**Hand-over after the visit: bedside reading lamp**

The customer fits out guest rooms and small flats in North America. They need a swing-arm wall lamp in a traditional candlestick style, with a conical shade and the look of dark, aged metal. They expect 2,000 a year.

**Reach and parking.** The lamp's axis must reach at least 380 mm from the wall. Beds stand beside a 300 mm wide recess with the wall plate at its middle. Parked there, the lamp may stand out 320 mm at most. A shelf above leaves 400 mm from the plate's lower edge to the top of the shade.

**Handling.** A guest moves it sideways with one hand, with 8 N at most on a straight arm. It stays where it is left, at one height. It gets about ten moves a day for ten years. At full reach it may droop 10 mm under its own weight, and must take 20 N pressed down on the lamp without a lasting bend.

**Light.** One A19 bulb, E26 base, up to 100 W at 120 V, switched and dimmed at the lamp. Keep 30 mm between bulb and shade.

**Wall and supply.** It goes on a 2 x 4 in wall box (6-32 screws, 83.3 mm apart) or on a plain wall with a cord and an earthed NEMA 5-15 plug. The plate may be 100 x 130 mm at most. No wiring may show along the arms. The cord must hang straight and out of sight for the first 230 mm below the plate, and hold against a pull of 156 N. All metal that a guest can touch must be earthed. Rooms are dry and heated.

**Mass.** 3 kg at most, since some walls are plasterboard.

**Our side.** We are a small decorative-metal lamp shop. Hand fitting and finishing are available, but 2,000 a year will carry only a few dedicated tools.

**Design reasoning**

**What the recess and the guest's hand ask for**

Two demands pull apart: 380 mm of reach, and parking in a 300 mm recess. The worst load is 20 N down at full reach, on top of the lamp's own weight. I estimate 0.8 kg at the lamp's axis and about 1 kg for everything that swings.

**Three arms, not two**

With the first pivot about 40 mm off the wall, two equal arms need 170 mm each. Parked within 320 mm of the wall, their elbow's rim stands about 160 mm to one side of the plate's centre. The recess gives 150.

Three arms of 130 mm reach 20 + 20.5 + 390 = 430.5 mm. They fold into a near square in front of the plate: the first along the wall, the second outward, the third back. The elbow's rim is then 130 + 12.25 = 142.3 mm from the centre. The price is a third pivot and its wiring.

All pivots are upright, so gravity doesn't turn them and the light keeps its height. No balance spring is needed, only friction. Each arm lies 12 mm above the last, which leaves 4 mm between arms 8 mm high.

**Arms that survive brazing**

The arms are 7.94 mm square tube with a 0.9 mm wall and a section modulus of about 50 mm³. At the root drum's face, 20 N x 375 mm plus 3.4 N m of own weight gives 10.9 N m, or about 216 MPa. Brass softened by a brazing torch would yield well below that. The arms are therefore S355 steel, brass-plated under the patina, at 0.6 of yield. The barrels on the outer ends of the first two arms are steel too, because they carry the stop lugs and the stem threads.

**Friction that lasts**

A joint clamped by a plain screw loses its grip after very little wear. I use disc springs.

At the wall, a closed brass drum turns on a fixed hollow steel stem between the ears of a cast clevis. A 400 N disc spring presses it onto a 0.3 mm PET washer. That gives roughly 1 to 2 N m, or 2.6 to 5 N at 390 mm. The arm stops on the clevis's cheeks at 90 degrees each way.

At each knuckle, a hollow M9 x 0.75 stem is screwed into the lower barrel. Its head presses a 300 N disc spring on a shoulder in the upper barrel and draws the two faces together. They stay shut up to 300 N x 12 mm = 3.6 N m, and the elbow carries about 2.1 N m of own weight. The fitter eases the stem until the knuckle turns at 0.6 to 0.8 N m. A lug in an arc groove stops it at 150 degrees each way, so the leads can't be wound up.

**Leads on the pivot axes**

Leads looped outside the pivots would show and snag. Here three 1.85 mm leads cross each pivot on its axis, where they only twist. They enter a channel in the clevis's lower ear, rise inside the root stem and leave by a window into the first arm. The washer's tongue covers them where they pass the drum's turning rim. In the knuckles they sweep through rooms behind the caps, on a radius of 6.7 mm, inside a braided sleeve. Seven acorn caps close the ends. Bare, spring-pressed metal faces earth each arm from the next, and an earth lead runs to the socket.

**Candlestick and shade**

A threaded lamp pipe clamps dish, cup, candle sleeve, sleeve cap and saddle between the hub and the socket. The cup is also the handle.

The shade is 279.4 mm across at the bottom, to fit the recess, and 127 at the top. A 5 mm wire harp carries it from the saddle. It leaves 26.5 mm over the longest A19 bulb, whose base needs 24 mm to come out. The harp's legs spring into slots, and sliding sleeves lock them. The dimmer knob sits 30 mm above the shade's lower rim, within reach from below.

**Plate, wall and cord**

A 67 x 92 mm steel bracket takes the two box screws, or four wall screws and a plug in its wire hole. The 88.9 x 114.3 mm plate hides it and is held by two M4 screws. The cord drops through a 9.5 mm brass tube. The tube itself enters the plate's thickened rim, where a set screw holds it. A ribbed two-screw clamp grips the cord inside.

**Processes for 2,000 a year**

- **Backplate:** hot-forged brass, then milled. Cut from solid it would start at 1.7 kg and end near 0.6. Forging asks for 3 degrees of draft and 1.5 mm fillets.
- **Clevis:** investment-cast brass, with both ears reamed in line and the wire channel milled from the back.
- **Drum, barrels, hub, cup, stems and caps:** turned from bar, which needs no dedicated tools. The arm seats are milled with rounded corners.
- **Arms, candle sleeve, cord cover and lock sleeves:** sawn from stock tube. The candle sleeve's tube is painted first, so the saw leaves both ends bare.
- **Dish:** spun from brass sheet.
- **Bracket and saddle:** laser-cut.
- **Harp, top ring and spokes:** bent wire. The spokes are welded to the ring and to the spider washer, and this frame is then zinc-plated.
- **Lower ring:** 3 mm polycarbonate rod, bent warm round a former and glued at its butt.
- **Shade:** a polycarbonate liner and a linen cover, cut flat, rolled and glued with their seams 15 degrees apart. Tape binds the rims.
- **Thrust washer:** cut on a steel-rule die.

The patina adds no thickness that would upset the fits.

**Bought parts**

The dimmer socket, lamp pipe, disc springs, screws, bushings, clamps, connectors, binding tape, and cord with plug are bought.

**Order of assembly**

1. Braze each arm to its end pieces in a jig that keeps their axes parallel, then ream the drum and finish the metal.
2. Screw the clevis to the plate from behind.
3. Slide in the washer and the drum with its spring. Back the upper ear with a forked shim and press in the root stem.
4. Stack the second and third arms and set the friction with a hexagon key. Thread locker holds the setting.
5. Feed the leads through the open barrel ends.
6. Build the candlestick, fit the caps, then the cord cover, cord, clamps and earth. Test.
7. On site, fit the bracket, plate, harp, bulb, shade and finial.

**Check against the brief**

- **Reach 380 mm:** met, 430.5.
- **Recess 300 mm wide:** met. The elbow's rim is 142.3 from the centre, the shade's 139.7.
- **Parked depth 320 mm:** met, about 280 with the shade at the wall.
- **Height 400 mm:** met, 349.
- **Plate 100 x 130 mm:** met, 88.9 x 114.3.
- **Wall box:** the bracket fits, since its holes are 83.3 apart. Without the cord, the 9.6 mm hole in the plate's rim needs a plug, which isn't in the model yet.
- **Plain wall:** to be tested. With 20 N on the lamp, each upper screw is pulled by about 13 N m / 81 mm / 2 = 80 N, so plugs must be chosen for plasterboard.
- **Push 8 N:** to be tested. The wrist alone is the stiffest, at 0.8 N m / 0.13 m = 6.2 N.
- **Droop 10 mm:** to be tested. Arm bending gives 3.7 mm and the drum's 0.03 mm bore clearance 1.2, so about 5.
- **20 N down:** to be tested. The arm holds at 0.6 of yield. The root stem has only a crescent of metal left at its window and must be proved there. The elbow then carries 7.3 N m. Its faces part slightly until the spring is flat. Whether that sets the spring or its brass shoulder must be worked out.
- **Stays where it is left:** to be tested, since it rests on friction alone.
- **No wiring in sight along the arms:** met. The leads run inside every arm and pivot.
- **Bulb to shade 30 mm:** met, 55. How hot 100 W makes the liner and linen is to be measured.
- **Switching and dimming:** met by the socket, rated 150 W.
- **Cord covered for 230 mm:** met, 265.
- **Cord pull 156 N:** to be tested.
- **Earthing:** to be tested on every lamp, since it passes through the pivots and, for the shade's upper frame, the washer that the harp's stud and the finial clamp. Paint would insulate there, so that frame is zinc-plated, and the painted candle sleeve is bare at both ends. The shade's lower ring is held only by glued tape and has no earth path. In steel it would miss the need, so it is polycarbonate, like the liner; a sample must show that it keeps the shade round beside a hot bulb. No earth path is shown for the brass dimmer knob: the socket's maker must confirm one, or the knob become plastic.
- **Mass 3 kg:** about 2.1 estimated, to be weighed.
- **Few dedicated tools:** a forging die, a wax die, a spinning former and a steel-rule die, besides the brazing jig and the tools for bending and heading wire and rod. Their cost per lamp is still to be worked out.
- **Ten years of moves:** to be tested. The leads turn on only about 2.6 mm in the wall pivot and 4.3 in the hub, under three of their diameters. The root stem's inlet is also tight, at 6.4 x 2.4 mm. First samples must be swung for life there.

Two more weak spots remain. A 20 N shove against a knuckle's stop presses the lug on its groove at about 160 MPa, and may dent brass softened by brazing. A larger lug or steel ends to the groove must be drawn before release. The cord cover has no wall clip, and 80 N sideways at its end gives 80 x 257 / 55 = 370 MPa, about the yield of hard tube. It needs a clip near its lower end.

design.py (build123d, millimetres) builds the pieces and their assembly, and ends with product, the parts list, where each made piece names the folder of its shop programs. Part 1 of 2:

FILE: design.py
"""Swing-arm wall lamp: three arms on upright friction pivots, a candlestick and a linen shade. The wall is y = 0."""

from math import atan2, cos, degrees, radians, sin, sqrt, tan

from build123d import *


# Standard faces
PIPE_D, PIPE_PITCH, PIPE_CORE, PIPE_BORE, PIPE_CLEAR = 10.08, 0.941, 9.1, 7.3, 10.3  # 1/8 IP lamp pipe: 1/8-27 NPSM, a straight thread
STUD_D, STUD_CORE = 6.35, 5.4  # 1/4-27 finial thread
E26_D, E26_PITCH, E26_DEPTH = 26.4, 3.629, 24  # E26 bulb base
BOX_PITCH, BOX_HOLE, BOX_HEAD, BOX_SINK, BOX_SCREW_L = 83.3, 3.8, 7.1, 82, 25.4  # 6-32 flat head screws of a 2 x 4 in wall box
M4, M4_PITCH, M4_CORE, M4_CLEAR = 4, 0.7, 3.3, 4.5
M3, M3_PITCH, M3_CORE = 3, 0.5, 2.5
STEM_PITCH, CAP_PITCH = 0.75, 0.5  # metric fine threads
RELIEF_L, RELIEF_DEPTH = 1.8, 0.7  # in pitches, at the foot of each threaded stud

# Backplate and bracket
PLATE_W, PLATE_H, PLATE_CORNER, PLATE_EDGE = 88.9, 114.3, 1, 0.4
BORDER_W, BORDER_H, BORDER_D, BORDER_DEPTH = 61.5, 86.5, 2.381, 0.8
SCREW_Y, SCREW_HEAD, SCREW_SLOTS = 28, 8, (75, -15)
PLATE_Z = 420  # on a wall it hangs at about 1400
PLATE_D, FLANGE_T = 20, 4.5
BODY_W, BODY_H, BODY_WALL, BODY_CORNER, DRAFT, FORGE_R = 78, 103, 5, 9, 3, 1.5
POST_D, BOSS_D, BOSS_Z, BOSS_TAP, BOSS_DRILL = 12, 10, 9.5, 7, 8.2  # posts for the face screws, and tapped bosses
CLAMP_AT, CLAMP_PITCH, LEADS_AT, EARTH_AT, LEAD_Y = (16.5, -16), 18, (24, 9), (-20, -8), -4.5  # cord clamp, lead clamp, earth screw and wire hole
BOSSES = [*[(CLAMP_AT[0] + side * CLAMP_PITCH / 2, CLAMP_AT[1]) for side in (1, -1)], LEADS_AT, EARTH_AT]
FIX_X, FIX_SEAT_D, FIX_SEAT, FIX_TAP, FIX_DRILL = 12.5, 9, 1, 7.1, 8.2  # two screws hold the clevis from behind
CORD_Z, CORD_BOSS_W, CORD_BOSS_Y, CORD_SEAT_Y, CORD_SEAT_D, GRUB_Y, GRUB_L = 9.5, 20, -55.5, -54.5, 13, -51, 4  # a set screw holds the cord cover
BRACKET_W, BRACKET_H, BRACKET_T, BRACKET_CORNER, BRACKET_HOLE = 67, 92, 3.42, 4, 16  # it shuts the plate's back, and spans a wall box
ANCHOR_X, ANCHOR_Y, ANCHOR_HEAD, BLANK_D, BLANK_T = 22, 35, 8, 18, 0.8  # where there is no box: four wall screws, and a plug in the wire hole
BODY_D = PLATE_D - FLANGE_T

# Arms, each a tier above the last, and their headings from +x; at full reach, 20 N down on the cup takes the first to 0.6 of yield
ARM_SPAN, ARM_W, ARM_CORNER, TIER, HEADINGS = 130, 7.938, 1, 12, (-85.5, 40, -54)
ARM_WALL, SEAT_X, SEAT_W, SEAT_CORNER, WIRE_HOLE, WIRE_END, LIP_R = 0.9, 7, 8.04, 1.05, 6, 5.2, 0.6  # brazing seats and wire way

# Knuckles: a hollow stem draws the barrels' faces together through a disc spring, and the leads only twist on its axis
BARREL_R, BEAD_OUT, BEAD_R, COVE_R, SEAM = 11.25, 12.25, 1.3, 0.6, 0.2
ROOM_D, ROOM_ROOF, SHOULDER_T, SHOULDER_BORE, RECESS_D, RECESS = 12.5, 3.1, 1.8, 9.1, 16, 0.2  # the leads turn in a room behind each cap
STEM_D, STEM_CORE, STEM_L, STEM_THREAD, HEAD_D, HEAD_H = 9, 8.3, 5.5, 3.4, 12, 1.5
KEY_AF, KEY_PILOT, MOUTH_D, MOUTH_L, MOUTH_R, FLARE_L = 6, 6.1, 7, 2, 1.6, 1  # the stem's bore takes a hexagon key, and has a bell mouth at each end
DISC_D, DISC_BORE, DISC_T, DISC_FREE, DISC_H = 12, 9.1, 0.5, 0.7, 0.55  # 300 N keeps the faces shut up to 3.6 N m; the elbow carries 2.1
STOP_R, STOP_W, STOP_DEPTH, LUG_D, LUG_H, KNUCKLE_SWING = 9, 3.4, 1.4, 3, 1.2, 150  # a lug in an arc groove that ends beside the arm's seat
STOP_ARC = KNUCKLE_SWING - degrees((STOP_W - LUG_D) / 2 / STOP_R)
END_Z, JOINT_Z = TIER / 2 + BEAD_R, TIER / 2
DISC_Z = JOINT_Z + SHOULDER_T

# Wall pivot: the leads pass under the closed drum in the lower ear, and rise on the axis inside the fixed stem
EAR_R, EAR_T, CLEVIS_GAP, CHEEK_W, DRUM_R = 18.5, 2.7, 11, 33, 15
PIVOT_OUT, DRUM_PLAY, ROOT_SWING, PAD_R, PAD_T = 20.5, 0.4, 90, 14, 0.6  # a pad thickens the lower ear
BORE_D, JOURNAL_D, PRESS_D = 11, 10.97, 11.05  # the stem is pressed into the upper ear
KNURL_L, KNURL_DEPTH, KNURL_PITCH = 2.3, 0.15, 0.6  # a straight knurl on that seat, drawn plain, keeps a spanner on a cap from turning the stem against the leads
THRUST_D, THRUST_BORE, THRUST_T = 28.6, 11.2, 0.3  # the washer under the drum also roofs the wire channel
TONGUE_W, TONGUE_END, TONGUE_CORNER, LEAD_DIP = 7.4, 18, 0.5, 1.5  # its tongue is keyed in the channel, and keeps the leads, which dip under it, off the drum's rim
RAMP_H, RAMP_L = 0.5, 1  # a chamfer leads the drum over the washer, and spares the tongue
ROOT_DISC_D, ROOT_DISC_BORE, ROOT_DISC_T, ROOT_DISC_H = 22.5, 11.2, 0.6, 0.9  # DIN 2093 C 22.5, 1.4 high when free: 400 N, and 340 to 430 over the cast gap's scatter
CHANNEL_W, CHANNEL_H, CHANNEL_DEPTH, CHANNEL_END = 7.8, 5.556, 2.3, 3.5
INLET_W, INLET_H, INLET_END, WINDOW_LOW, WINDOW_HIGH, WINDOW_END = 6.4, 2.381, 1.5, -2.2, 3.2, 2.3  # the stem opens to the channel, and to the arm from stop to stop
CLEVIS_TOP = CLEVIS_GAP / 2 + EAR_T
CLEVIS_LOW, DRUM_H = -CLEVIS_TOP - PAD_T, CLEVIS_GAP - 2 * THRUST_T
CHANNEL_Z, INLET_Z = CHANNEL_H / 2 - CHANNEL_DEPTH - CLEVIS_GAP / 2, -(CLEVIS_GAP + INLET_H) / 2
ROOT_DISC_Z, ROOT_DISC_SEAT = CLEVIS_GAP / 2 - ROOT_DISC_H, ROOT_DISC_D + 0.3

# Acorn caps; they only close the wire way
HEX_AF, HEX_LOW, HEX_HIGH, HEX_CHAMFER, COLLAR_D, CAP_H = 14.287, 1, 5, 0.8, 14, 14
ACORN_D, ACORN_CORE, ACORN_DRILL = 10, 9.5, 5.2  # two are nuts on the root stem
CAP_THREAD, CAP_STUD, CAP_TAP = 13, 3.6, 4.4  # five screw into the barrels and the hub, and end 0.7 short of the wire holes

# Candlestick; its heights count from the last arm's middle
NECK_TOP, NECK_R, DISH_R, DISH_SLOPE, DISH_ROLL, SLEEVE_D = 12.5, 15.5, 43.4, 12, 1.5, 26.9
CUP_H, CUP_RIM, CUP_BEAD, CUP_TOP_R, CUP_WAIST_R, CUP_FOOT_R = 40, 24, 2.5, 20.5, 18, 20.5
CUP_SEAT_R, CUP_MOUTH_R, CUP_WELL_R, CUP_FLOOR, CUP_RECESS_R, CUP_RECESS = 15, 18, 15, 3, 13.7, 3
DISH_T, SLEEVE_WALL, SLEEVE_L, PIPE_L, PIPE_IN_HUB = 0.76, 1, 53, 77.5, 11
SPIGOT_D, SPIGOT_CLEAR, SPIGOT_TOP, HUB_TAP = 13.7, 14, 16, 12.5  # the hub's spigot centres dish and cup
CROWN_R, CROWN_H, CROWN_ROUND, CROWN_SPIGOT = 16.5, 2, 1, 4  # the sleeve's cap
CUP_Z = NECK_TOP + DISH_T
CROWN_Z = CUP_Z + CUP_FLOOR + SLEEVE_L
SADDLE_Z = CROWN_Z + CROWN_H

# Socket, harp and finial
SADDLE_T, SADDLE_W, SADDLE_BEND, SADDLE_H, TAB_W, TAB_H = 2.28, 20, 3, 35, 8.1, 8
SLOT_W, SLOT_LOW, NOTCH_W, NOTCH_H = 3.5, 14, 10.2, 2.8  # each leg springs onto both edges of a slot, and its foot into a notch
FRAME_D, HARP_BEND, HARP_LEG, HARP_NECK, HARP_BOW, HARP_BELLY = 5, 30, 28, 55, 43, 90
FOOT_D, FOOT_H, HARP_FREE = 10.5, 2.5, 3  # the headed feet keep the sleeves on; each leg is bent so many degrees further out than it sits
LOCK_D, LOCK_WALL, LOCK_L, LOCK_X = 11.112, 0.9, 12, 30  # each sleeve drops over a leg and a tab
STUD_BASE_D, STUD_BASE_H, STUD_L, STUD_SLOT = 12, 6.5, 8.7, 5.1
FINIAL_H, FINIAL_R, FINIAL_TAP, FINIAL_DRILL = 11.5, 6, 7.9, 9.3
SOCKET_H, SOCKET_CORE, KNOB_Z, KNOB_TURN = 59, 20, 28, 300
BULB_D, BULB_L = 60, 112.7  # the longest A19 of ANSI C78.20
EAR_X = HARP_LEG + sqrt(FRAME_D**2 - SLOT_W**2) / 2
SOCKET_Z = SADDLE_Z + SADDLE_T

# Shade
SHADE_Z, SHADE_H, SHADE_LOW_D, SHADE_TOP_D = 72, 196, 279.4, 127
CLOTH_T, LINER_T, WALL_SHORT, SEAM_TURN = 0.5, 0.5, 1.45, 15  # linen and liner are glued together with their seams so many degrees apart, so each laps the other's
BINDING_L = 4  # the tape that binds each rim
TURN_LOW, TURN_TOP = 220, 110  # it turns so many degrees round its ring
WIRE_D, SPIDER_D, SPIDER_T, SPIDER_HOLE, SPOKES, SPOKE_START, SPOKE_KNEE, SPOKE_BEND = 3, 28, 2.28, 7, 3, 7.5, 20, 10
RIM_R, LINER_OUT = WIRE_D / 2 + CLOTH_T, WIRE_D / 2 - CLOTH_T
LOW_RING, TOP_RING = Vector(SHADE_LOW_D / 2 - RIM_R, RIM_R), Vector(SHADE_TOP_D / 2 - RIM_R, SHADE_H - RIM_R)
SHADE_LEAN = degrees(atan2(LOW_RING.X - TOP_RING.X, TOP_RING.Y - LOW_RING.Y))
SPIDER_Z = SHADE_Z + SHADE_H - FINIAL_H - SPIDER_T  # this leaves 26.5 over the bulb to unscrew it inside the harp
SPOKE_Z = SPIDER_Z + SPIDER_T + FRAME_D / 2
HARP_H = SPIDER_Z - STUD_BASE_H + FRAME_D / 2 - SADDLE_Z - SLOT_LOW

# Cord cover and wiring
FERRULE_D, FERRULE_L, COVER_L = 12, 10, 276
COVER_D = 9.525  # the nearest stock tube
COVER_WALL, COVER_HOLE, COVER_IN = 1.1, 9.6, 8.5  # the whole tube runs through the ferrule and the plate's rim
CORD_D, CORE_D, LEAD_D, BRAID_D, BRAID_L = 6.3, 1.9, 1.85, 4.6, 25
SWEEP_R = JOINT_Z + (WIRE_HOLE - BRAID_D) / 2  # the bundle's radius in a knuckle, where its innermost lead turns on 3 diameters
BUSH_D, BUSH_BORE, BUSH_FLANGE, BUSH_T, CORD_BUSH_L = 7.4, 6.7, 9, 0.5, 12
BAR_W, BAR_T, RIB_L, RIB_W, CORD_GRIP = 9, 2, 7, 2.5, 4.5  # two ribs squeeze the cord to this against the plate, for a pull of 156 N
CLAMP_T, LEAD_GRIP, CLAMP_OFF, TAG_T, TAG_L, LOCK_WASHER_T = 1, 3.6, 10.5, 0.8, 14, 0.5
CONNECTOR_X, CONNECTOR_Y, PLUG_X, PLUG_L, PLUG_H, PLUG_TAIL = 20, 24, 55, 24, 24, 12

BRONZE, LINEN = "#57534b patinated brass", "#f2f0ea fabric"
ON_FLOOR, HANGING = (Align.CENTER, Align.CENTER, Align.MIN), (Align.CENTER, Align.CENTER, Align.MAX)


def polar(length, angle):
    return Vector(length * cos(radians(angle)), length * sin(radians(angle)))


def corners(sketch, *points):
    return [sketch.vertices().sort_by_distance((x, y, 0))[0] for x, y in points]


def tube(outer, inner, length):
    with BuildPart() as piece:
        with BuildSketch():
            Circle(outer / 2)
            Circle(inner / 2, mode=Mode.SUBTRACT)
        extrude(amount=length)
    return piece.part


def stud(d, pitch, length):
    """A threaded stud on z = 0, with its relief and chamfer."""
    r, relief, depth = d / 2, RELIEF_L * pitch, RELIEF_DEPTH * pitch
    with BuildPart() as piece:
        with BuildSketch(Plane.XZ):
            with BuildLine():
                Polyline((0, 0), (r - depth, 0), (r - depth, relief), (r, relief), (r, length - depth), (r - depth, length), (0, length), close=True)
            make_face()
        revolve(axis=Axis.Z)
    return piece.part


def make_bracket():
    with BuildPart() as bracket:
        with BuildSketch():
            RectangleRounded(BRACKET_W, BRACKET_H, BRACKET_CORNER)
        extrude(amount=BRACKET_T)
        Hole(BRACKET_HOLE / 2)
        with Locations((0, 0, BRACKET_T)), GridLocations(0, BOX_PITCH, 1, 2):
            CounterSinkHole(BOX_HOLE / 2, BOX_HEAD / 2, counter_sink_angle=BOX_SINK)
        with Locations((0, 0, BRACKET_T)), GridLocations(2 * ANCHOR_X, 2 * ANCHOR_Y, 2, 2):
            CounterSinkHole(M4_CLEAR / 2, ANCHOR_HEAD / 2, counter_sink_angle=90)
        with GridLocations(0, 2 * SCREW_Y, 1, 2):
            Hole(M4 / 2)
    return bracket.part


def plate_body(stock=0):
    """The forged rim and bosses behind the flange, with any machining stock on their ends."""
    with BuildPart() as body:
        with BuildSketch(Plane.XY.offset(BODY_D)):
            RectangleRounded(PLATE_W, PLATE_H, BODY_CORNER)
        extrude(amount=1)
        with BuildSketch(Plane.XY.offset(BODY_D)) as rim:
            RectangleRounded(BODY_W, BODY_H, BODY_CORNER)
            with Locations((0, CORD_BOSS_Y)):
                Trapezoid(CORD_BOSS_W, BODY_WALL, 135, align=(Align.CENTER, Align.MIN))
            fillet(rim.vertices().filter_by_position(Axis.X, -CORD_BOSS_W, CORD_BOSS_W), 4)
        extrude(amount=-BODY_D - stock, taper=DRAFT)
        with BuildSketch(Plane.XY.offset(BODY_D)):
            RectangleRounded(BODY_W - 2 * BODY_WALL, BODY_H - 2 * BODY_WALL, BODY_CORNER - BODY_WALL)
        extrude(amount=-BODY_D - stock, taper=-DRAFT, mode=Mode.SUBTRACT)
        for d, top, places in ((POST_D, BRACKET_T, [(0, SCREW_Y), (0, -SCREW_Y)]), (BOSS_D, BOSS_Z, BOSSES)):
            high = BODY_D - top + stock
            with Locations(*[(x, y, top - stock) for x, y in places]):
                Cone(d / 2 - high * tan(radians(DRAFT)), d / 2, high, align=ON_FLOOR)
        roots = body.edges().filter_by_position(Axis.Z, BODY_D - 0.01, BODY_D + 0.01)
        fillet([e for e in roots if abs(e.center().X) <= BODY_W / 2 and abs(e.center().Y) <= -CORD_BOSS_Y + 0.1], FORGE_R)
    return body.part


def make_backplate():
    with BuildPart() as plate:
        with BuildSketch(Plane.XY.offset(BODY_D)):
            RectangleRounded(PLATE_W, PLATE_H, PLATE_CORNER)
        extrude(amount=FLANGE_T)
        chamfer(plate.edges().group_by(Axis.Z)[-1], PLATE_EDGE)
        add(plate_body())
        with Locations((0, 0, PLATE_D + BORDER_D / 2 - BORDER_DEPTH)):  # the half-round border groove
            with GridLocations(BORDER_W, 0, 2, 1):
                Cylinder(BORDER_D / 2, BORDER_H, rotation=(90, 0, 0), mode=Mode.SUBTRACT)
            with GridLocations(0, BORDER_H, 1, 2):
                Cylinder(BORDER_D / 2, BORDER_W, rotation=(0, 90, 0), mode=Mode.SUBTRACT)
            with GridLocations(BORDER_W, BORDER_H, 2, 2):
                Sphere(BORDER_D / 2, mode=Mode.SUBTRACT)
        with Locations((0, LEAD_Y)):
            Hole(PIPE_BORE / 2)
        with Locations((0, 0, PLATE_D)), GridLocations(0, 2 * SCREW_Y, 1, 2):
            CounterSinkHole(M4_CLEAR / 2, SCREW_HEAD / 2, counter_sink_angle=90)
        with Locations((0, 0, BODY_D)), GridLocations(2 * FIX_X, 0, 2, 1):
            Hole(FIX_SEAT_D / 2, FIX_SEAT)
            Hole(M4_CLEAR / 2)
        with Locations(*[(x, y, BOSS_Z) for x, y in BOSSES]):
            Hole(M4 / 2, BOSS_TAP)
            Hole(M4_CORE / 2, BOSS_DRILL)
        with Locations(Plane.XZ.offset(-CORD_SEAT_Y) * Pos(0, CORD_Z)):
            Cylinder(CORD_SEAT_D / 2, 5, align=ON_FLOOR, mode=Mode.SUBTRACT)
            Hole(COVER_HOLE / 2, COVER_IN + 1.5)
        with Locations((0, GRUB_Y)):
            Hole(M3 / 2, CORD_Z)
    return plate.part


def clevis_casting(stock=0):
    with BuildPart() as casting:
        with BuildSketch(Plane.XY.offset(CLEVIS_GAP / 2)):
            Circle(EAR_R)
            Rectangle(2 * EAR_R, PIVOT_OUT + stock, align=(Align.CENTER, Align.MIN))
        extrude(amount=EAR_T)
        fillet(casting.edges().filter_by(Plane.XY).filter_by_position(Axis.Y, -EAR_R, PIVOT_OUT - 1), BEAD_R)
        mirror(about=Plane.XY)
        with BuildSketch(Plane.XY.offset(CLEVIS_LOW)):
            Circle(PAD_R)
            Rectangle(2 * PAD_R, PIVOT_OUT + stock, align=(Align.CENTER, Align.MIN))
        extrude(amount=PAD_T)
        with BuildSketch():  # the cheeks stop the arm
            with Locations((0, ARM_W / 2)):
                Rectangle(CHEEK_W, PIVOT_OUT + stock - ARM_W / 2, align=(Align.CENTER, Align.MIN))
            Circle(DRUM_R + DRUM_PLAY, mode=Mode.SUBTRACT)
        extrude(amount=CLEVIS_GAP / 2, both=True)
        fillet([e for e in casting.edges().filter_by(GeomType.CIRCLE) if abs(e.radius - DRUM_R - DRUM_PLAY) < 0.01], COVE_R)
    return casting.part


def make_clevis():
    with BuildPart() as clevis:
        add(clevis_casting())
        Hole(BORE_D / 2)
        with BuildSketch(Plane.XZ.offset(-PIVOT_OUT)), Locations((0, CHANNEL_Z)):
            SlotOverall(CHANNEL_W, CHANNEL_H)
        extrude(amount=PIVOT_OUT - CHANNEL_END, mode=Mode.SUBTRACT)
        with Locations(Plane.XZ.offset(-PIVOT_OUT)), GridLocations(2 * FIX_X, 0, 2, 1):
            Hole(M4 / 2, FIX_TAP)
            Hole(M4_CORE / 2, FIX_DRILL)
    return clevis.part


def arm_seat(side, wire_end=WIRE_END):
    """The square brazing seat on the +x (1) or -x (-1) side of a barrel; its wire hole is narrower than the arm's bore, and hides the sawn edge."""
    with BuildPart() as seat:
        with BuildSketch(Plane.YZ.offset(side * SEAT_X)):
            RectangleRounded(SEAT_W, SEAT_W, SEAT_CORNER)
        extrude(amount=side * DRUM_R)
        with BuildSketch(Plane.YZ.offset(side * wire_end)):
            Circle(WIRE_HOLE / 2)
        extrude(amount=side * (SEAT_X - wire_end))
    return seat.part


def make_drum():
    with BuildPart() as drum:
        Cylinder(DRUM_R, DRUM_H)
        chamfer(drum.edges().sort_by(Axis.Z)[0], RAMP_L, RAMP_H, reference=drum.faces().sort_by(Axis.Z)[0])
        Hole(BORE_D / 2)
        with Locations((0, 0, ROOT_DISC_Z)):  # this recess carries the spring into the clevis, its cone leading
            Cylinder(ROOT_DISC_SEAT / 2, ROOT_DISC_H, align=ON_FLOOR, mode=Mode.SUBTRACT)
        add(arm_seat(1, 0), mode=Mode.SUBTRACT)
    return drum.part


def make_thrust_washer():
    with BuildPart() as washer:
        with BuildSketch() as outline:
            Circle(THRUST_D / 2)
            Rectangle(TONGUE_W, TONGUE_END, align=(Align.CENTER, Align.MIN))
            fillet(outline.vertices().filter_by_position(Axis.Y, THRUST_BORE, TONGUE_END), TONGUE_CORNER)
            Circle(THRUST_BORE / 2, mode=Mode.SUBTRACT)
        extrude(amount=THRUST_T)
    return washer.part


def make_root_stem():
    with BuildPart() as stem:
        with Locations((0, 0, CLEVIS_LOW)):
            Cylinder(JOURNAL_D / 2, CLEVIS_TOP - CLEVIS_LOW, align=ON_FLOOR)
        chamfer(stem.edges().sort_by(Axis.Z)[0], 0.2)
        with Locations((0, 0, CLEVIS_TOP)):
            Cylinder(PRESS_D / 2, EAR_T, align=HANGING)
        with Locations((0, 0, CLEVIS_TOP), Plane.YX.offset(-CLEVIS_LOW)):
            add(stud(ACORN_D, CAP_PITCH, CAP_STUD))
        Hole(PIPE_BORE / 2)
        with Locations((0, 0, -CLEVIS_GAP / 2)):  # a throat with round lips keeps the leads off the windows' edges
            add(tube(JOURNAL_D, WIRE_HOLE, CLEVIS_GAP / 2 + WINDOW_LOW))
        fillet([e for e in stem.edges().filter_by(GeomType.CIRCLE) if e.radius < WIRE_HOLE / 2 + 0.01], LIP_R)
        with Locations((0, WINDOW_END, WINDOW_LOW)):
            Box(2 * BORE_D, BORE_D, WINDOW_HIGH - WINDOW_LOW, align=(Align.CENTER, Align.MAX, Align.MIN), mode=Mode.SUBTRACT)
        with BuildSketch(Plane.XZ.offset(-INLET_END)), Locations((0, INLET_Z)):
            SlotOverall(INLET_W, INLET_H)
        extrude(amount=-BORE_D, mode=Mode.SUBTRACT)
    return stem.part

def make_arm():
    with BuildPart() as arm:
        with BuildSketch(Plane.YZ.offset(SEAT_X)):
            RectangleRounded(ARM_W, ARM_W, ARM_CORNER)
            RectangleRounded(ARM_W - 2 * ARM_WALL, ARM_W - 2 * ARM_WALL, ARM_CORNER - ARM_WALL, mode=Mode.SUBTRACT)
        extrude(amount=ARM_SPAN - 2 * SEAT_X)
    return arm.part

def barrel(seam=True):
    """A barrel with a whole bead below and half a bead at the joint face, and the wire room that its cap shuts."""
    with BuildPart() as piece:
        with BuildSketch(Plane.XZ) as outline:
            Rectangle(BARREL_R, TIER, align=(Align.MIN, Align.CENTER))
            with GridLocations(0, TIER, 1, 2):
                SlotOverall(2 * BEAD_OUT, 2 * BEAD_R)
            fillet([v for v in outline.vertices() if abs(v.X - BARREL_R) < 0.01], COVE_R)
            with Locations((0, -END_Z)):
                Rectangle(2 * BEAD_OUT, END_Z + JOINT_Z, align=Align.MIN, mode=Mode.INTERSECT)
            if seam:
                chamfer(corners(outline, (BEAD_OUT, JOINT_Z)), SEAM)
        revolve(axis=Axis.Z)
        with Locations((0, 0, -END_Z)):
            Hole(CAP_THREAD / 2, CAP_TAP)
            Hole(ROOM_D / 2, END_Z + ROOM_ROOF)
    return piece.part


def make_stem_barrel():
    with BuildPart() as piece:
        add(barrel())
        Hole(STEM_D / 2)
        add(arm_seat(-1), mode=Mode.SUBTRACT)
        with Locations((-STOP_R, 0, JOINT_Z)):
            Cylinder(LUG_D / 2, LUG_H, align=ON_FLOOR)
    return piece.part


def make_swivel_barrel():
    with BuildPart() as piece:
        add(barrel(), rotation=(180, 0, 0))
        Hole(ROOM_D / 2, JOINT_Z - SHOULDER_T)
        Hole(SHOULDER_BORE / 2)
        add(arm_seat(1), mode=Mode.SUBTRACT)
        with Locations((0, 0, -JOINT_Z)):  # the face bears at its rim
            Hole(RECESS_D / 2, RECESS)
        with BuildSketch(Plane.XY.offset(-JOINT_Z)):
            with BuildLine() as track:
                CenterArc((0, 0), STOP_R, 180 - STOP_ARC, 2 * STOP_ARC)
            SlotArc(track.edge(), STOP_W)
        extrude(amount=STOP_DEPTH, mode=Mode.SUBTRACT)
    return piece.part


def stem_turning():
    with BuildPart() as stem:
        with BuildSketch(Plane.XZ) as outline:
            bore, mouth, shank, step, lead = KEY_PILOT / 2, MOUTH_D / 2, STEM_D / 2, HEAD_H - MOUTH_L, RELIEF_DEPTH * STEM_PITCH
            with BuildLine():
                Polyline((mouth, HEAD_H), (HEAD_D / 2, HEAD_H), (HEAD_D / 2, 0), (shank, 0), (shank, lead - STEM_L), (shank - lead, -STEM_L),
                         (mouth, -STEM_L), (bore, FLARE_L - STEM_L), (bore, step - FLARE_L), (mouth, step), close=True)
            make_face()
            fillet(corners(outline, (mouth, HEAD_H)), MOUTH_R)
            fillet(corners(outline, (mouth, -STEM_L)), LIP_R)
        revolve(axis=Axis.Z)
    return stem.part


def make_swivel_stem():
    with BuildPart() as stem:
        add(stem_turning())
        with BuildSketch():
            RegularPolygon(KEY_AF / 2, 6, major_radius=False)
        extrude(amount=-STEM_L, mode=Mode.SUBTRACT)
    return stem.part


def make_hub():
    with BuildPart() as hub:
        add(barrel(seam=False))
        with BuildSketch(Plane.XZ) as neck:
            with BuildLine():
                Polyline((BEAD_OUT, TIER / 2), (BEAD_OUT, 6.6), (11.5, 7.4), (13.5, 8.6), (13.5, 10), (NECK_R, 11), (NECK_R, NECK_TOP),
                         (SPIGOT_D / 2, NECK_TOP), (SPIGOT_D / 2, SPIGOT_TOP), (0, SPIGOT_TOP), (0, TIER / 2), close=True)
            make_face()
            fillet(corners(neck, (BEAD_OUT, 6.6), (11.5, 7.4), (13.5, 10)), COVE_R)
            fillet(corners(neck, (13.5, 8.6), (NECK_R, 11)), BEAD_R)
        revolve(axis=Axis.Z)
        Hole(ROOM_D / 2, SPIGOT_TOP - HUB_TAP)
        Hole(PIPE_D / 2)
        add(arm_seat(-1), mode=Mode.SUBTRACT)
    return hub.part


def cap_turning():
    with BuildPart() as cap:
        with BuildSketch(Plane.XZ) as outline:
            collar, corner = COLLAR_D / 2, 8.4
            with BuildLine():
                Polyline((0, 0), (collar, 0), (collar, HEX_LOW), (corner, HEX_LOW + HEX_CHAMFER), (corner, HEX_HIGH - HEX_CHAMFER), (collar, HEX_HIGH),
                         (5.4, HEX_HIGH), (5.4, 6.4), (4.3, 7.5), (6.9, 10), (2.6, 12.4), (0.9, CAP_H), (0, CAP_H), close=True)
            make_face()
            fillet(corners(outline, (6.9, 10), (2.6, 12.4), (0.9, CAP_H)), 1.5)
            fillet(corners(outline, (4.3, 7.5), (5.4, 6.4)), 0.7)
        revolve(axis=Axis.Z)
    return cap.part


def acorn():
    with BuildPart() as cap:
        add(cap_turning())
        with BuildSketch():
            RegularPolygon(HEX_AF / 2, 6, major_radius=False)
        extrude(amount=CAP_H, mode=Mode.INTERSECT)
    return cap.part


def make_cap():
    with BuildPart() as cap:
        add(acorn())
        Hole(ACORN_D / 2, CAP_TAP)
        Hole(ACORN_CORE / 2, ACORN_DRILL)
    return cap.part


def make_bore_cap():
    with BuildPart() as cap:
        add(acorn())
        with Locations(Plane.YX):
            add(stud(CAP_THREAD, CAP_PITCH, CAP_STUD))
    return cap.part


def dish_underside():
    with BuildLine() as line:
        edge_x = DISH_R - DISH_ROLL + DISH_ROLL * sin(radians(DISH_SLOPE))
        edge = Vector(edge_x, (edge_x - NECK_R) * tan(radians(DISH_SLOPE)))
        FilletPolyline((SPIGOT_CLEAR / 2, 0), (NECK_R, 0), edge, radius=5)
        JernArc(edge, polar(1, DISH_SLOPE), DISH_ROLL, 180 - DISH_SLOPE)
    return line.wire()


def make_dish():
    with BuildPart() as dish:
        with BuildSketch(Plane.XZ):
            make_face(dish_underside().offset_2d(DISH_T, side=Side.LEFT).edges())
        revolve(axis=Axis.Z)
    return dish.part


def make_cup():
    with BuildPart() as cup:
        with BuildSketch(Plane.XZ) as outline:
            under_rim, well = CUP_H - 2 * CUP_BEAD, CUP_FLOOR + CUP_RECESS
            with BuildLine():
                Polyline((CUP_RIM - CUP_BEAD, CUP_H), (CUP_MOUTH_R, CUP_H), (CUP_WELL_R, well), (CUP_RECESS_R, well), (CUP_RECESS_R, CUP_FLOOR),
                         (SPIGOT_CLEAR / 2, CUP_FLOOR), (SPIGOT_CLEAR / 2, 0), (CUP_SEAT_R, 0), (CUP_FOOT_R, 4), (CUP_FOOT_R, 7.5),
                         (CUP_WAIST_R, 10), (CUP_TOP_R, under_rim), (CUP_RIM - CUP_BEAD, under_rim))
                ThreePointArc((CUP_RIM - CUP_BEAD, under_rim), (CUP_RIM, CUP_H - CUP_BEAD), (CUP_RIM - CUP_BEAD, CUP_H))
            make_face()
            fillet(corners(outline, (CUP_FOOT_R, 4), (CUP_FOOT_R, 7.5), (CUP_WAIST_R, 10)), 2)
            fillet(corners(outline, (CUP_TOP_R, under_rim), (CUP_MOUTH_R, CUP_H)), COVE_R)
        revolve(axis=Axis.Z)
    return cup.part


def make_sleeve():
    return tube(SLEEVE_D, SLEEVE_D - 2 * SLEEVE_WALL, SLEEVE_L)


def make_crown():
    with BuildPart() as crown:
        Cylinder(CROWN_R, CROWN_H, align=ON_FLOOR)
        fillet(crown.edges().filter_by(GeomType.CIRCLE).sort_by(Axis.Z)[-1], CROWN_ROUND)
        with BuildSketch():
            Circle(SLEEVE_D / 2 - SLEEVE_WALL - 0.2)
        extrude(amount=-CROWN_SPIGOT)
        Hole(PIPE_CLEAR / 2)
    return crown.part


def make_saddle():
    with BuildPart() as saddle:
        with BuildSketch(Plane.XZ):
            with BuildLine():
                top = SADDLE_H + TAB_H
                FilletPolyline((-EAR_X, top), (-EAR_X, SADDLE_T), (EAR_X, SADDLE_T), (EAR_X, top), radius=SADDLE_BEND)
                offset(amount=SADDLE_T, side=Side.RIGHT)
            make_face()
        extrude(amount=SADDLE_W / 2, both=True)
        Hole(PIPE_CLEAR / 2)
        with BuildSketch(Plane.YZ):
            with Locations((0, SLOT_LOW)):
                Rectangle(SLOT_W, top, align=(Align.CENTER, Align.MIN))
                Rectangle(NOTCH_W, NOTCH_H, align=(Align.CENTER, Align.MIN))
            with Locations((-SADDLE_W / 2, SADDLE_H), (SADDLE_W / 2, SADDLE_H)):
                Rectangle(SADDLE_W - TAB_W, TAB_H, align=(Align.CENTER, Align.MIN))
        extrude(amount=EAR_X + SADDLE_T, both=True, mode=Mode.SUBTRACT)
    return saddle.part


def harp_line():
    with BuildLine(Plane.XZ) as line:
        half = [(HARP_LEG, 0), (HARP_LEG, HARP_NECK), (HARP_BOW, HARP_BELLY), (HARP_BOW, HARP_H)]
        FilletPolyline(*half, *[(-x, z) for x, z in half[::-1]], radius=HARP_BEND)
    return line.wire()


def bent_wire(line):
    with BuildPart() as wire:
        with BuildSketch(Plane(line @ 0, z_dir=line % 0)):
            Circle(FRAME_D / 2)
        sweep(path=line)
    return wire.part


def make_harp():
    with BuildPart() as harp:
        add(bent_wire(harp_line()))
        with GridLocations(2 * HARP_LEG, 0, 2, 1):
            Cylinder(FOOT_D / 2, FOOT_H, align=ON_FLOOR)
    return harp.part


def make_lock_sleeve():
    return tube(LOCK_D, LOCK_D - 2 * LOCK_WALL, LOCK_L)


def make_harp_stud():
    with BuildPart() as piece:
        Cylinder(STUD_BASE_D / 2, STUD_BASE_H, align=HANGING)
        add(stud(STUD_D, PIPE_PITCH, STUD_L))
        with Locations((0, 0, -STUD_BASE_H)):
            Box(2 * STUD_BASE_D, STUD_SLOT, FRAME_D, align=ON_FLOOR, mode=Mode.SUBTRACT)
    return piece.part


def make_finial():
    with BuildPart() as finial:
        with BuildSketch(Plane.XZ) as outline:
            with BuildLine():
                Polyline((0, 0), (FINIAL_R, 0), (FINIAL_R, 2), (4.8, 4), (6.4, 9), (2.5, FINIAL_H), (0, FINIAL_H), close=True)
            make_face()
            fillet(corners(outline, (6.4, 9)), 3)
            fillet(corners(outline, (FINIAL_R, 2), (4.8, 4), (2.5, FINIAL_H)), 1.5)
        revolve(axis=Axis.Z)
        Hole(STUD_D / 2, FINIAL_TAP)
        Hole(STUD_CORE / 2, FINIAL_DRILL)
    return finial.part


def make_spider_washer():
    return tube(SPIDER_D, SPIDER_HOLE, SPIDER_T)


def spoke_line():
    with BuildLine(Plane.XZ) as line:
        run = Vector(TOP_RING.X - SPOKE_KNEE, SHADE_Z + TOP_RING.Y - SPOKE_Z)
        run -= run.normalized() * WIRE_D / 2
        FilletPolyline((SPOKE_START, 0), (SPOKE_KNEE, 0), (SPOKE_KNEE + run.X, run.Y), radius=SPOKE_BEND)
    return line.wire()


def make_spoke():
    return bent_wire(spoke_line())


def shade_ring(at):
    with BuildPart() as ring:
        with Locations((0, 0, at.Y)):
            Torus(at.X, WIRE_D / 2)
    return ring.part


def make_top_ring():
    return shade_ring(TOP_RING)


def make_bottom_ring():
    return shade_ring(LOW_RING)


def shade_side(out):
    """The ends of the slanted line that lies `out` from the rings' middles and stops at the rings."""
    short, normal = polar(WALL_SHORT, 90 + SHADE_LEAN), polar(out, SHADE_LEAN)
    return LOW_RING + normal + short, TOP_RING + normal - short


def shade_layer(inner, outer):  # drawn without its seam
    with BuildPart() as layer:
        with BuildSketch(Plane.XZ):
            with BuildLine():
                Polyline(*shade_side(outer), *shade_side(inner)[::-1], close=True)
            make_face()
        revolve(axis=Axis.Z)
    return layer.part


def make_liner():
    return shade_layer(LINER_OUT - LINER_T, LINER_OUT)


def make_shade_cover():
    return shade_layer(LINER_OUT, LINER_OUT + CLOTH_T)


def make_ferrule():
    with BuildPart() as ferrule:
        Cylinder(FERRULE_D / 2, FERRULE_L, align=HANGING)
        chamfer(ferrule.edges().sort_by(Axis.Z)[0], PLATE_EDGE)
        Hole(COVER_HOLE / 2)
    return ferrule.part


def make_cord_cover():
    return tube(COVER_D, COVER_D - 2 * COVER_WALL, COVER_L)


# Bought parts


def binding(ring, turn):
    """A tape that lies on the linen and turns in round a ring: over it (positive) or under it."""
    with BuildPart() as tape:
        with BuildSketch(Plane.XZ):
            with BuildLine():
                hem = CenterArc(ring, WIRE_D / 2, SHADE_LEAN, turn)
                Line(hem @ 0 - (hem % 0) * BINDING_L, hem @ 0)
                offset(amount=CLOTH_T, side=Side.RIGHT if turn > 0 else Side.LEFT)
            make_face()
        revolve(axis=Axis.Z)
    return tape.part


def make_face_screw():
    with BuildPart() as screw:
        with BuildSketch(Plane.XZ):
            with BuildLine():
                Polyline((0, 0.8), (0, -PLATE_D), (M4 / 2, -PLATE_D), (M4 / 2, (M4 - SCREW_HEAD) / 2), (SCREW_HEAD / 2, 0))
                TangentArc((0, 0.8), (SCREW_HEAD / 2, 0), tangent=(1, 0))
            make_face()
        revolve(axis=Axis.Z)
        Box(SCREW_HEAD, 1.2, 1.8, mode=Mode.SUBTRACT)
    return screw.part


def pan_screw(length):
    with BuildPart() as screw:
        Cylinder(4, 3.1, align=ON_FLOOR)
        fillet(screw.edges().sort_by(Axis.Z)[-1], 1.5)
        Cylinder(M4 / 2, length, align=HANGING)
        with Locations((0, 0, 3.1)):
            Box(M4, 0.8, 3, mode=Mode.SUBTRACT)
            Box(0.8, M4, 3, mode=Mode.SUBTRACT)
    return screw.part


def make_set_screw():
    with BuildPart() as screw:
        Cylinder(M3 / 2, GRUB_L, align=HANGING)
        with BuildSketch():
            RegularPolygon(M3 / 4, 6, major_radius=False)
        extrude(amount=-GRUB_L / 2, mode=Mode.SUBTRACT)
    return screw.part


def disc_spring(outer, inner, thickness, high):
    """A disc spring as fitted, standing on its rim."""
    with BuildPart() as spring:
        with BuildSketch(Plane.XZ):
            rim, eye, land = outer / 2, inner / 2, thickness / 2
            with BuildLine():
                Polyline((rim - land, 0), (rim, 0), (rim, thickness), (eye + land, high), (eye, high), (eye, high - thickness), close=True)
            make_face()
        revolve(axis=Axis.Z)
    return spring.part


def flat_head_screw(d, length, head, angle):
    with BuildPart() as screw:
        Cylinder(d / 2, length, align=HANGING)
        Cone(d / 2, head / 2, (head - d) / 2 / tan(radians(angle / 2)), align=HANGING)
        Box(head, 1, 1.6, mode=Mode.SUBTRACT)
    return screw.part


def make_blanking_plug():  # drawn without its ribs
    with BuildPart() as plug:
        Cylinder(BLANK_D / 2, BLANK_T, align=ON_FLOOR)
        Cylinder(BRACKET_HOLE / 2 + 0.04, BRACKET_T, align=HANGING)
    return plug.part


def make_socket():
    with BuildPart() as socket:
        with BuildSketch(Plane.XZ) as outline:
            with BuildLine():
                Polyline((PIPE_D / 2, 0), (7, 0), (7, 7), (18, 9), (18, 22), (17.5, 22), (17.5, 38), (16, 41), (16, SOCKET_H), (E26_D / 2, SOCKET_H),
                         (E26_D / 2, SOCKET_H - E26_DEPTH), (0, SOCKET_H - E26_DEPTH), (0, SOCKET_CORE), (12, SOCKET_CORE), (12, 13), (PIPE_D / 2, 9), close=True)
            make_face()
            fillet(corners(outline, (18, 9)), 8)
        revolve(axis=Axis.Z)
        with Locations(Plane.XZ.offset(17.5) * Pos(0, KNOB_Z)):
            Hole(2.55, 8)
    return socket.part


def make_knob():
    with BuildPart() as knob:
        with BuildSketch(Plane.XZ.offset(23)):
            Circle(8)
        extrude(amount=11)
        fillet(knob.edges().sort_by(Axis.Y)[0], 2)
        with BuildSketch(Plane.XZ.offset(23)):
            Circle(2.5)
        extrude(amount=-13.5)
    return knob.part


def make_bulb():
    with BuildPart() as bulb:
        with BuildSketch(Plane.XZ):
            with BuildLine():
                globe = CenterArc((0, BULB_L - BULB_D / 2), BULB_D / 2, -40, 130)
                Polyline(globe @ 1, (0, 0), (5, 0), (E26_D / 2, 6), (E26_D / 2, 27), (15, 32), (16.5, 48), globe @ 0)
            make_face()
        revolve(axis=Axis.Z)
    return bulb.part


def make_cord_clamp():
    with BuildPart() as clamp:
        with BuildSketch():
            SlotCenterToCenter(CLAMP_PITCH, BAR_W)
        extrude(amount=-BAR_T)
        with GridLocations(0, BAR_W - RIB_W, 1, 2):
            Box(RIB_L, RIB_W, BODY_D - BOSS_Z - CORD_GRIP, align=ON_FLOOR)
        fillet(clamp.edges().group_by(Axis.Z)[-1].filter_by(Axis.X), 1)
        with GridLocations(CLAMP_PITCH, 0, 2, 1):
            Hole(M4_CLEAR / 2)
    return clamp.part


def make_lead_clamp():
    with BuildPart() as clamp:
        with BuildSketch(Plane.XZ):
            Rectangle(CLAMP_OFF + 4.5, 2 * CLAMP_T, align=Align.MIN)
            with Locations((0, 2 * CLAMP_T)):
                Circle(LEAD_GRIP / 2 + CLAMP_T)
                Circle(LEAD_GRIP / 2, mode=Mode.SUBTRACT)
        extrude(amount=4.5, both=True)
        with Locations((CLAMP_OFF, 0)):
            Hole(M4_CLEAR / 2)
    return clamp.part


def make_bushing(length):  # drawn without its barbs
    with BuildPart() as bushing:
        Cylinder(BUSH_FLANGE / 2, BUSH_T, align=ON_FLOOR)
        Cylinder(BUSH_D / 2, length, align=HANGING)
        Hole(BUSH_BORE / 2)
    return bushing.part


def make_earth_tag():
    with BuildPart() as tag:
        with BuildSketch():
            Circle(4)
            Rectangle(4, TAG_L - 1, align=(Align.CENTER, Align.MIN))
        extrude(amount=TAG_T)
        with BuildSketch(Plane.XZ.offset(-TAG_L / 2)):
            with Locations((0, TAG_T / 2)):
                Circle(2.2)
        extrude(amount=-TAG_L / 2)
        Hole(M4_CLEAR / 2)
    return tag.part


def make_connector():
    with BuildPart() as connector:
        Cone(4.5, 3, 16, align=ON_FLOOR)
        Cone(3.2, 2, 10, align=ON_FLOOR, mode=Mode.SUBTRACT)
    return connector.part


def make_plug():  # NEMA 5-15: blades 6.35 x 1.5 at 12.7, earth pin 4.76
    with BuildPart() as plug:
        with BuildSketch(Plane.YZ):
            RectangleRounded(24, PLUG_H, 6)
        extrude(amount=PLUG_L)
        with BuildSketch(Plane.YZ):
            Circle(5)
        extrude(amount=-PLUG_TAIL)
        with BuildSketch(Plane.YZ.offset(PLUG_L)):
            with Locations((-6.35, 5), (6.35, 5)):
                Rectangle(1.5, 6.35)
            with Locations((0, -6.9)):
                Circle(2.38)
        extrude(amount=17)
    return plug.part


if __name__ == "__main__":
    wall = Pos(0, 0, PLATE_Z) * Rot(90, 0, 0)
    root = Pos(0, -PLATE_D - PIVOT_OUT, PLATE_Z)
    arm1 = root * Rot(0, 0, HEADINGS[0])
    arm2 = arm1 * Pos(ARM_SPAN, 0, TIER) * Rot(0, 0, HEADINGS[1] - HEADINGS[0])
    arm3 = arm2 * Pos(ARM_SPAN, 0, TIER) * Rot(0, 0, HEADINGS[2] - HEADINGS[1])
    end1, end2, end3 = (place * Pos(ARM_SPAN, 0, 0) for place in (arm1, arm2, arm3))
    lamp = Pos(end3.position)
    shade = lamp * Pos(0, 0, SHADE_Z)
    flip = Rot(180, 0, 0)
    ferrule_at = wall * Pos(0, CORD_SEAT_Y, CORD_Z) * Rot(-90, 0, 0)
    cover_at = ferrule_at * Pos(0, 0, COVER_IN - COVER_L)

    connectors = [wall * Pos(x, CONNECTOR_Y, CORD_Z) * Rot(-90, 0, 0) for x in (CONNECTOR_X, -CONNECTOR_X)]
    earth_at = wall * Pos(*EARTH_AT, BOSS_Z) * flip
    tags = [earth_at * Pos(0, 0, LOCK_WASHER_T + k * TAG_T) * Rot(0, 0, 180 * k) for k in (0, 1)]

    cord_clamp_at, lead_clamp_at = wall * Pos(*CLAMP_AT, BOSS_Z), wall * Pos(*LEADS_AT, BOSS_Z) * Pos(-CLAMP_OFF, 0, -2 * CLAMP_T)
    fixings = [wall * Pos(x, 0, BODY_D + FIX_SEAT) * flip for x in (FIX_X, -FIX_X)]
    plug_at = Pos(PLUG_X, -PLATE_D, PLUG_H / 2)

    arm, cap, spoke, lock_sleeve = make_arm(), make_cap(), make_spoke(), make_lock_sleeve()
    stem_barrel, swivel_barrel, face_screw, connector = make_stem_barrel(), make_swivel_barrel(), make_face_screw(), make_connector()
    swivel_stem, spring = make_swivel_stem(), disc_spring(DISC_D, DISC_BORE, DISC_T, DISC_H)
    box_screw, wall_screw = flat_head_screw(3.5, BOX_SCREW_L, BOX_HEAD, BOX_SINK), flat_head_screw(M4, 35, ANCHOR_HEAD, 90)
    fix_screw, clamp_screw, lock_washer = pan_screw(10), pan_screw(6), tube(8, 4.3, LOCK_WASHER_T)
    bore_cap, bushing, tag = make_bore_cap(), make_bushing(CORD_BUSH_L), make_earth_tag()

    assembly = Compound(children=[
        wall * make_bracket(),  # Wall bracket-1
        *[wall * Pos(0, side * BOX_PITCH / 2, BRACKET_T) * box_screw for side in (1, -1)],  # Box screw
        *[wall * Pos(0, 0, BRACKET_T) * place * wall_screw for place in GridLocations(2 * ANCHOR_X, 2 * ANCHOR_Y, 2, 2)],  # Wall screw
        wall * Pos(0, 0, BRACKET_T) * make_blanking_plug(),  # Blanking plug-1
        wall * make_backplate(),  # Backplate-1
        *[wall * Pos(0, y, PLATE_D) * Rot(0, 0, turn) * face_screw for y, turn in zip((SCREW_Y, -SCREW_Y), SCREW_SLOTS)],  # Face screw
        root * make_clevis(),  # Clevis-1
        *[place * lock_washer for place in (*fixings, earth_at)],  # Lock washer
        *[place * Pos(0, 0, LOCK_WASHER_T) * fix_screw for place in fixings],  # Clevis screw
        wall * Pos(0, LEAD_Y, BODY_D) * flip * make_bushing(FLANGE_T),  # Lead bushing-1
        root * make_root_stem(),  # Root stem-1
        arm1 * make_drum(),  # Root drum-1
        *[place * arm for place in (arm1, arm2, arm3)],  # Arm
        *[place * stem_barrel for place in (end1, end2)],  # Stem barrel
        *[place * swivel_barrel for place in (arm2, arm3)],  # Swivel barrel
        *[place * Pos(0, 0, DISC_Z + DISC_H) * swivel_stem for place in (end1, end2)],  # Swivel stem
        *[place * Pos(0, 0, DISC_Z) * spring for place in (end1, end2)],  # Disc spring
        root * Pos(0, 0, -CLEVIS_GAP / 2) * make_thrust_washer(),  # Thrust washer-1
        root * Pos(0, 0, ROOT_DISC_Z) * disc_spring(ROOT_DISC_D, ROOT_DISC_BORE, ROOT_DISC_T, ROOT_DISC_H),  # Root disc spring-1
        *[root * place * cap for place in (Pos(0, 0, CLEVIS_TOP), Pos(0, 0, CLEVIS_LOW) * flip)],  # Cap
        *[place * Pos(0, 0, END_Z) * bore_cap for place in (end1 * flip, arm2, end2 * flip, arm3, end3 * flip)],  # Bore cap
        end3 * make_hub(),  # Hub-1
        lamp * Pos(0, 0, SPIGOT_TOP - PIPE_IN_HUB) * tube(PIPE_D, PIPE_BORE, PIPE_L),  # Centre pipe-1
        lamp * Pos(0, 0, NECK_TOP) * make_dish(),  # Dish-1
        lamp * Pos(0, 0, CUP_Z) * make_cup(),  # Cup-1
        lamp * Pos(0, 0, CUP_Z + CUP_FLOOR) * make_sleeve(),  # Candle sleeve-1
        lamp * Pos(0, 0, CROWN_Z) * make_crown(),  # Sleeve cap-1
        lamp * Pos(0, 0, SADDLE_Z) * make_saddle(),  # Saddle-1
        lamp * Pos(0, 0, SOCKET_Z) * make_socket(),  # Socket-1
        lamp * Pos(0, 0, SOCKET_Z + KNOB_Z) * make_knob(),  # Dimmer knob-1
        lamp * Pos(0, 0, SOCKET_Z + SOCKET_H - E26_DEPTH) * make_bulb(),  # Bulb-1
        lamp * Pos(0, 0, SADDLE_Z + SLOT_LOW) * make_harp(),  # Harp-1
        *[lamp * Pos(side * LOCK_X, 0, SADDLE_Z + SADDLE_H) * lock_sleeve for side in (1, -1)],  # Lock sleeve
        lamp * Pos(0, 0, SPIDER_Z) * make_harp_stud(),  # Harp stud-1
        lamp * Pos(0, 0, SPIDER_Z) * make_spider_washer(),  # Spider washer-1
        *[lamp * Pos(0, 0, SPOKE_Z) * Rot(0, 0, 90 + 360 / SPOKES * k) * spoke for k in range(SPOKES)],  # Spoke
        shade * make_top_ring(),  # Top ring-1
        shade * make_bottom_ring(),  # Bottom ring-1
        shade * make_liner(),  # Shade liner-1
        shade * Rot(0, 0, SEAM_TURN) * make_shade_cover(),  # Shade cover-1
        shade * binding(TOP_RING, TURN_TOP),  # Top binding-1
        shade * binding(LOW_RING, -TURN_LOW),  # Bottom binding-1
        lamp * Pos(0, 0, SPIDER_Z + SPIDER_T) * make_finial(),  # Finial-1
        ferrule_at * make_ferrule(),  # Ferrule-1
        cover_at * make_cord_cover(),  # Cord cover-1
        wall * Pos(0, GRUB_Y, CORD_Z - COVER_D / 2 - GRUB_L) * flip * make_set_screw(),  # Cover screw-1
        *[cover_at * place * bushing for place in (Pos(0, 0, COVER_L), flip)],  # Cord bushing
        cord_clamp_at * make_cord_clamp(),  # Cord clamp-1
        lead_clamp_at * make_lead_clamp(),  # Lead clamp-1
        *[wall * Pos(x, y, BOSS_Z - under) * flip * clamp_screw for (x, y), under in zip(BOSSES, (BAR_T, BAR_T, 2 * CLAMP_T))],  # Clamp screw
        *[place * tag for place in tags],  # Earth tag
        tags[1] * Pos(0, 0, TAG_T) * pan_screw(8),  # Earth screw-1
        *[place * connector for place in connectors],  # Wire connector
        plug_at * make_plug(),  # Plug-1
    ])

    def via(body, place, point, way):
        """A point that a cable passes, given in the frame `place`."""
        at = (place * Pos(*point)).position
        return [body, list(at), list((place * Pos(*point) * Pos(*way)).position - at)]

    def station(body, place, x, z, rise=0):
        """A point of the wire way, as a frame whose x runs along it, rolled so that the bundle crosses each knuckle untwisted."""
        roll = HEADINGS[0] - {"arm 2": HEADINGS[1], "arm 3": HEADINGS[2]}.get(body, HEADINGS[0])
        return body, place * Pos(x, 0, z) * Rot(0, -rise, 0) * Rot(roll, 0, 0)

    def quarter(body, place, side, *rises):
        """Points of the quarter circle from a knuckle's joint face to its lower (-1) or upper (1) arm."""
        return [station(body, place, side * SWEEP_R * (1 - sin(radians(rise))), side * (SWEEP_R * cos(radians(rise)) - JOINT_Z), rise) for rise in rises]

    def knuckle(lower, end, upper, start):
        return [station(lower, end, -BRAID_L, 0), *quarter(lower, end, -1, 0, 45, 90), *quarter(upper, start, 1, 45, 0), station(upper, start, BRAID_L, 0)]

    square = root * Rot(0, 0, -90)
    pivots = [[station("wall", square, 0, WINDOW_LOW - 1, 90), station("arm 1", arm1, SEAT_X, 0.4), station("arm 1", arm1, BRAID_L, 0)],
              knuckle("arm 1", end1, "arm 2", arm2), knuckle("arm 2", end2, "arm 3", arm3)]

    def lead(side, terminal):
        """One lamp lead from its terminal to the socket; `side` (-1, 0 or 1) is its place in the bundle, which lies flat in the channel."""
        offset = polar(LEAD_D / sqrt(3), 90 - 120 * side)

        def bundled(*stations):
            return [via(body, place, (0, offset.X, offset.Y), (1, 0, 0)) for body, place in stations]

        clamp = lead_clamp_at * Pos(0, 0, 2 * CLAMP_T) * Rot(0, 0, -90)
        in_plate = bundled(station("wall", clamp, -5, 0), station("wall", clamp, 5, 0), ("wall", wall * Pos(6, LEAD_Y, 8) * Rot(0, 0, 180)),
                           station("wall", square, -PIVOT_OUT - FLANGE_T - 1, LEAD_Y))
        in_channel = [via("wall", square, (-PIVOT_OUT, side * LEAD_D, LEAD_Y - LEAD_DIP), (FLANGE_T + 1, 0, -LEAD_DIP)),
                      *[via("wall", square, (x, side * LEAD_D, INLET_Z), (1, 0, 0)) for x in (-DRUM_R, -PIPE_BORE / 2)]]
        in_lamp = bundled(station("arm 3", end3, -SEAT_X, 0), station("arm 3", end3, 0, JOINT_Z, 90), station("arm 3", end3, 0, SOCKET_Z + 9, 90))
        return [terminal, *in_plate, *in_channel, *bundled(*sum(pivots, [])), *in_lamp, via("arm 3", end3, (0, 8 * side, SOCKET_Z + SOCKET_CORE), (0, 0, 1))]

    def thread(male, d, pitch, start, end):
        return {"male": male, "d": d, "pitch": pitch, "from": start, "to": end}

    def pipe(male, z0, z1):
        return thread(male, PIPE_D, PIPE_PITCH, [0, 0, z0], [0, 0, z1])

    def fine(male, d, z0, z1, pitch=CAP_PITCH):
        return thread(male, d, pitch, [0, 0, z0], [0, 0, z1])

    def cap_thread(way):
        return fine(False, CAP_THREAD, way * END_Z, way * (END_Z - CAP_TAP))

    def made(folder, material, finish=BRONZE, **more):
        return {"folder": folder, "material": material, "finish": finish, **more}

    def put(*copies, way=(0, 0, 1), travel=30):
        return {"put": list(copies), "from": list(way), "travel": travel}

    def brazed_arm(n, inner, outer):
        way = polar(1, HEADINGS[n - 1])
        return [{"put": [inner]}, put(f"Arm-{n}", way=way), put(outer, way=way)]

    up, down, front, back = (0, 0, 1), (0, 0, -1), (0, -1, 0), (0, 1, 0)
    straight = [-90 - HEADINGS[0], HEADINGS[0] - HEADINGS[1], HEADINGS[1] - HEADINGS[2]]  # joint values with the arms square to the wall
    ranges = [[at - swing, at + swing] for at, swing in zip(straight, (ROOT_SWING, KNUCKLE_SWING, KNUCKLE_SWING))]
    gripped = [via("wall", wall, (CLAMP_AT[0], CLAMP_AT[1] + y, BODY_D - CORD_D / 2), (0, 1, 0)) for y in (-BAR_W, BAR_W / 2)]
    split = via("wall", wall, (20, -3, CORD_Z), (0, 1, 0))
    wall_screws = ["Box screw-1", "Box screw-2", *[f"Wall screw-{k}" for k in (1, 2, 3, 4)]]
    brass, steel = "brass C360", "structural steel S355"
    dimmer_socket = "E26 lamp socket with rotary dimmer and switch, 120 V 150 W, 1/8 IP cap with set screw and earth terminal"

    product = {
        "name": "Swing-arm wall lamp",
        "yearly": 2000,
        "pieces": {
            "Wall bracket": made("bracket", "mild steel S235", "zinc steel"),
            "Backplate": made("backplate", "brass CW617N"),
            "Clevis": made("clevis", "brass CC754S"),
            "Root stem": made("root_stem", "steel C45", "blackened steel", threads=[fine(True, ACORN_D, z + way * RELIEF_L * CAP_PITCH, z + way * CAP_STUD) for z, way in ((CLEVIS_TOP, 1), (CLEVIS_LOW, -1))]),
            "Root drum": made("drum", brass),
            "Thrust washer": made("thrust_washer", "PET", "black plastic"),
            # Brazing would leave brass arms and lugs too soft, so they are steel, brass-plated under the patina
            "Arm": made("arm", steel),
            "Stem barrel": made("stem_barrel", steel, threads=[cap_thread(-1), fine(False, STEM_D, JOINT_Z, ROOM_ROOF, STEM_PITCH)]),
            "Swivel barrel": made("swivel_barrel", brass, threads=[cap_thread(1)]),
            "Swivel stem": made("swivel_stem", "free-cutting steel 11SMnPb30", "zinc steel", threads=[fine(True, STEM_D, -STEM_L, STEM_THREAD - STEM_L, STEM_PITCH)]),
            "Hub": made("hub", brass, threads=[cap_thread(-1), pipe(False, SPIGOT_TOP, SPIGOT_TOP - HUB_TAP)]),
            "Cap": made("cap", brass, threads=[fine(False, ACORN_D, 0, CAP_TAP)]),
            "Bore cap": made("bore_cap", brass, threads=[fine(True, CAP_THREAD, -RELIEF_L * CAP_PITCH, -CAP_STUD)]),
            "Dish": made("dish", "brass C260"),
            "Cup": made("cup", brass),
            "Candle sleeve": made("sleeve", "aluminium 6063-T6", "#e6e0c8 paint"),  # painted before it is sawn, so its ends are bare and earth it
            "Sleeve cap": made("crown", brass),

            "Saddle": made("saddle", steel, "blackened steel"),
            "Harp": made("harp", steel, "blackened steel"),
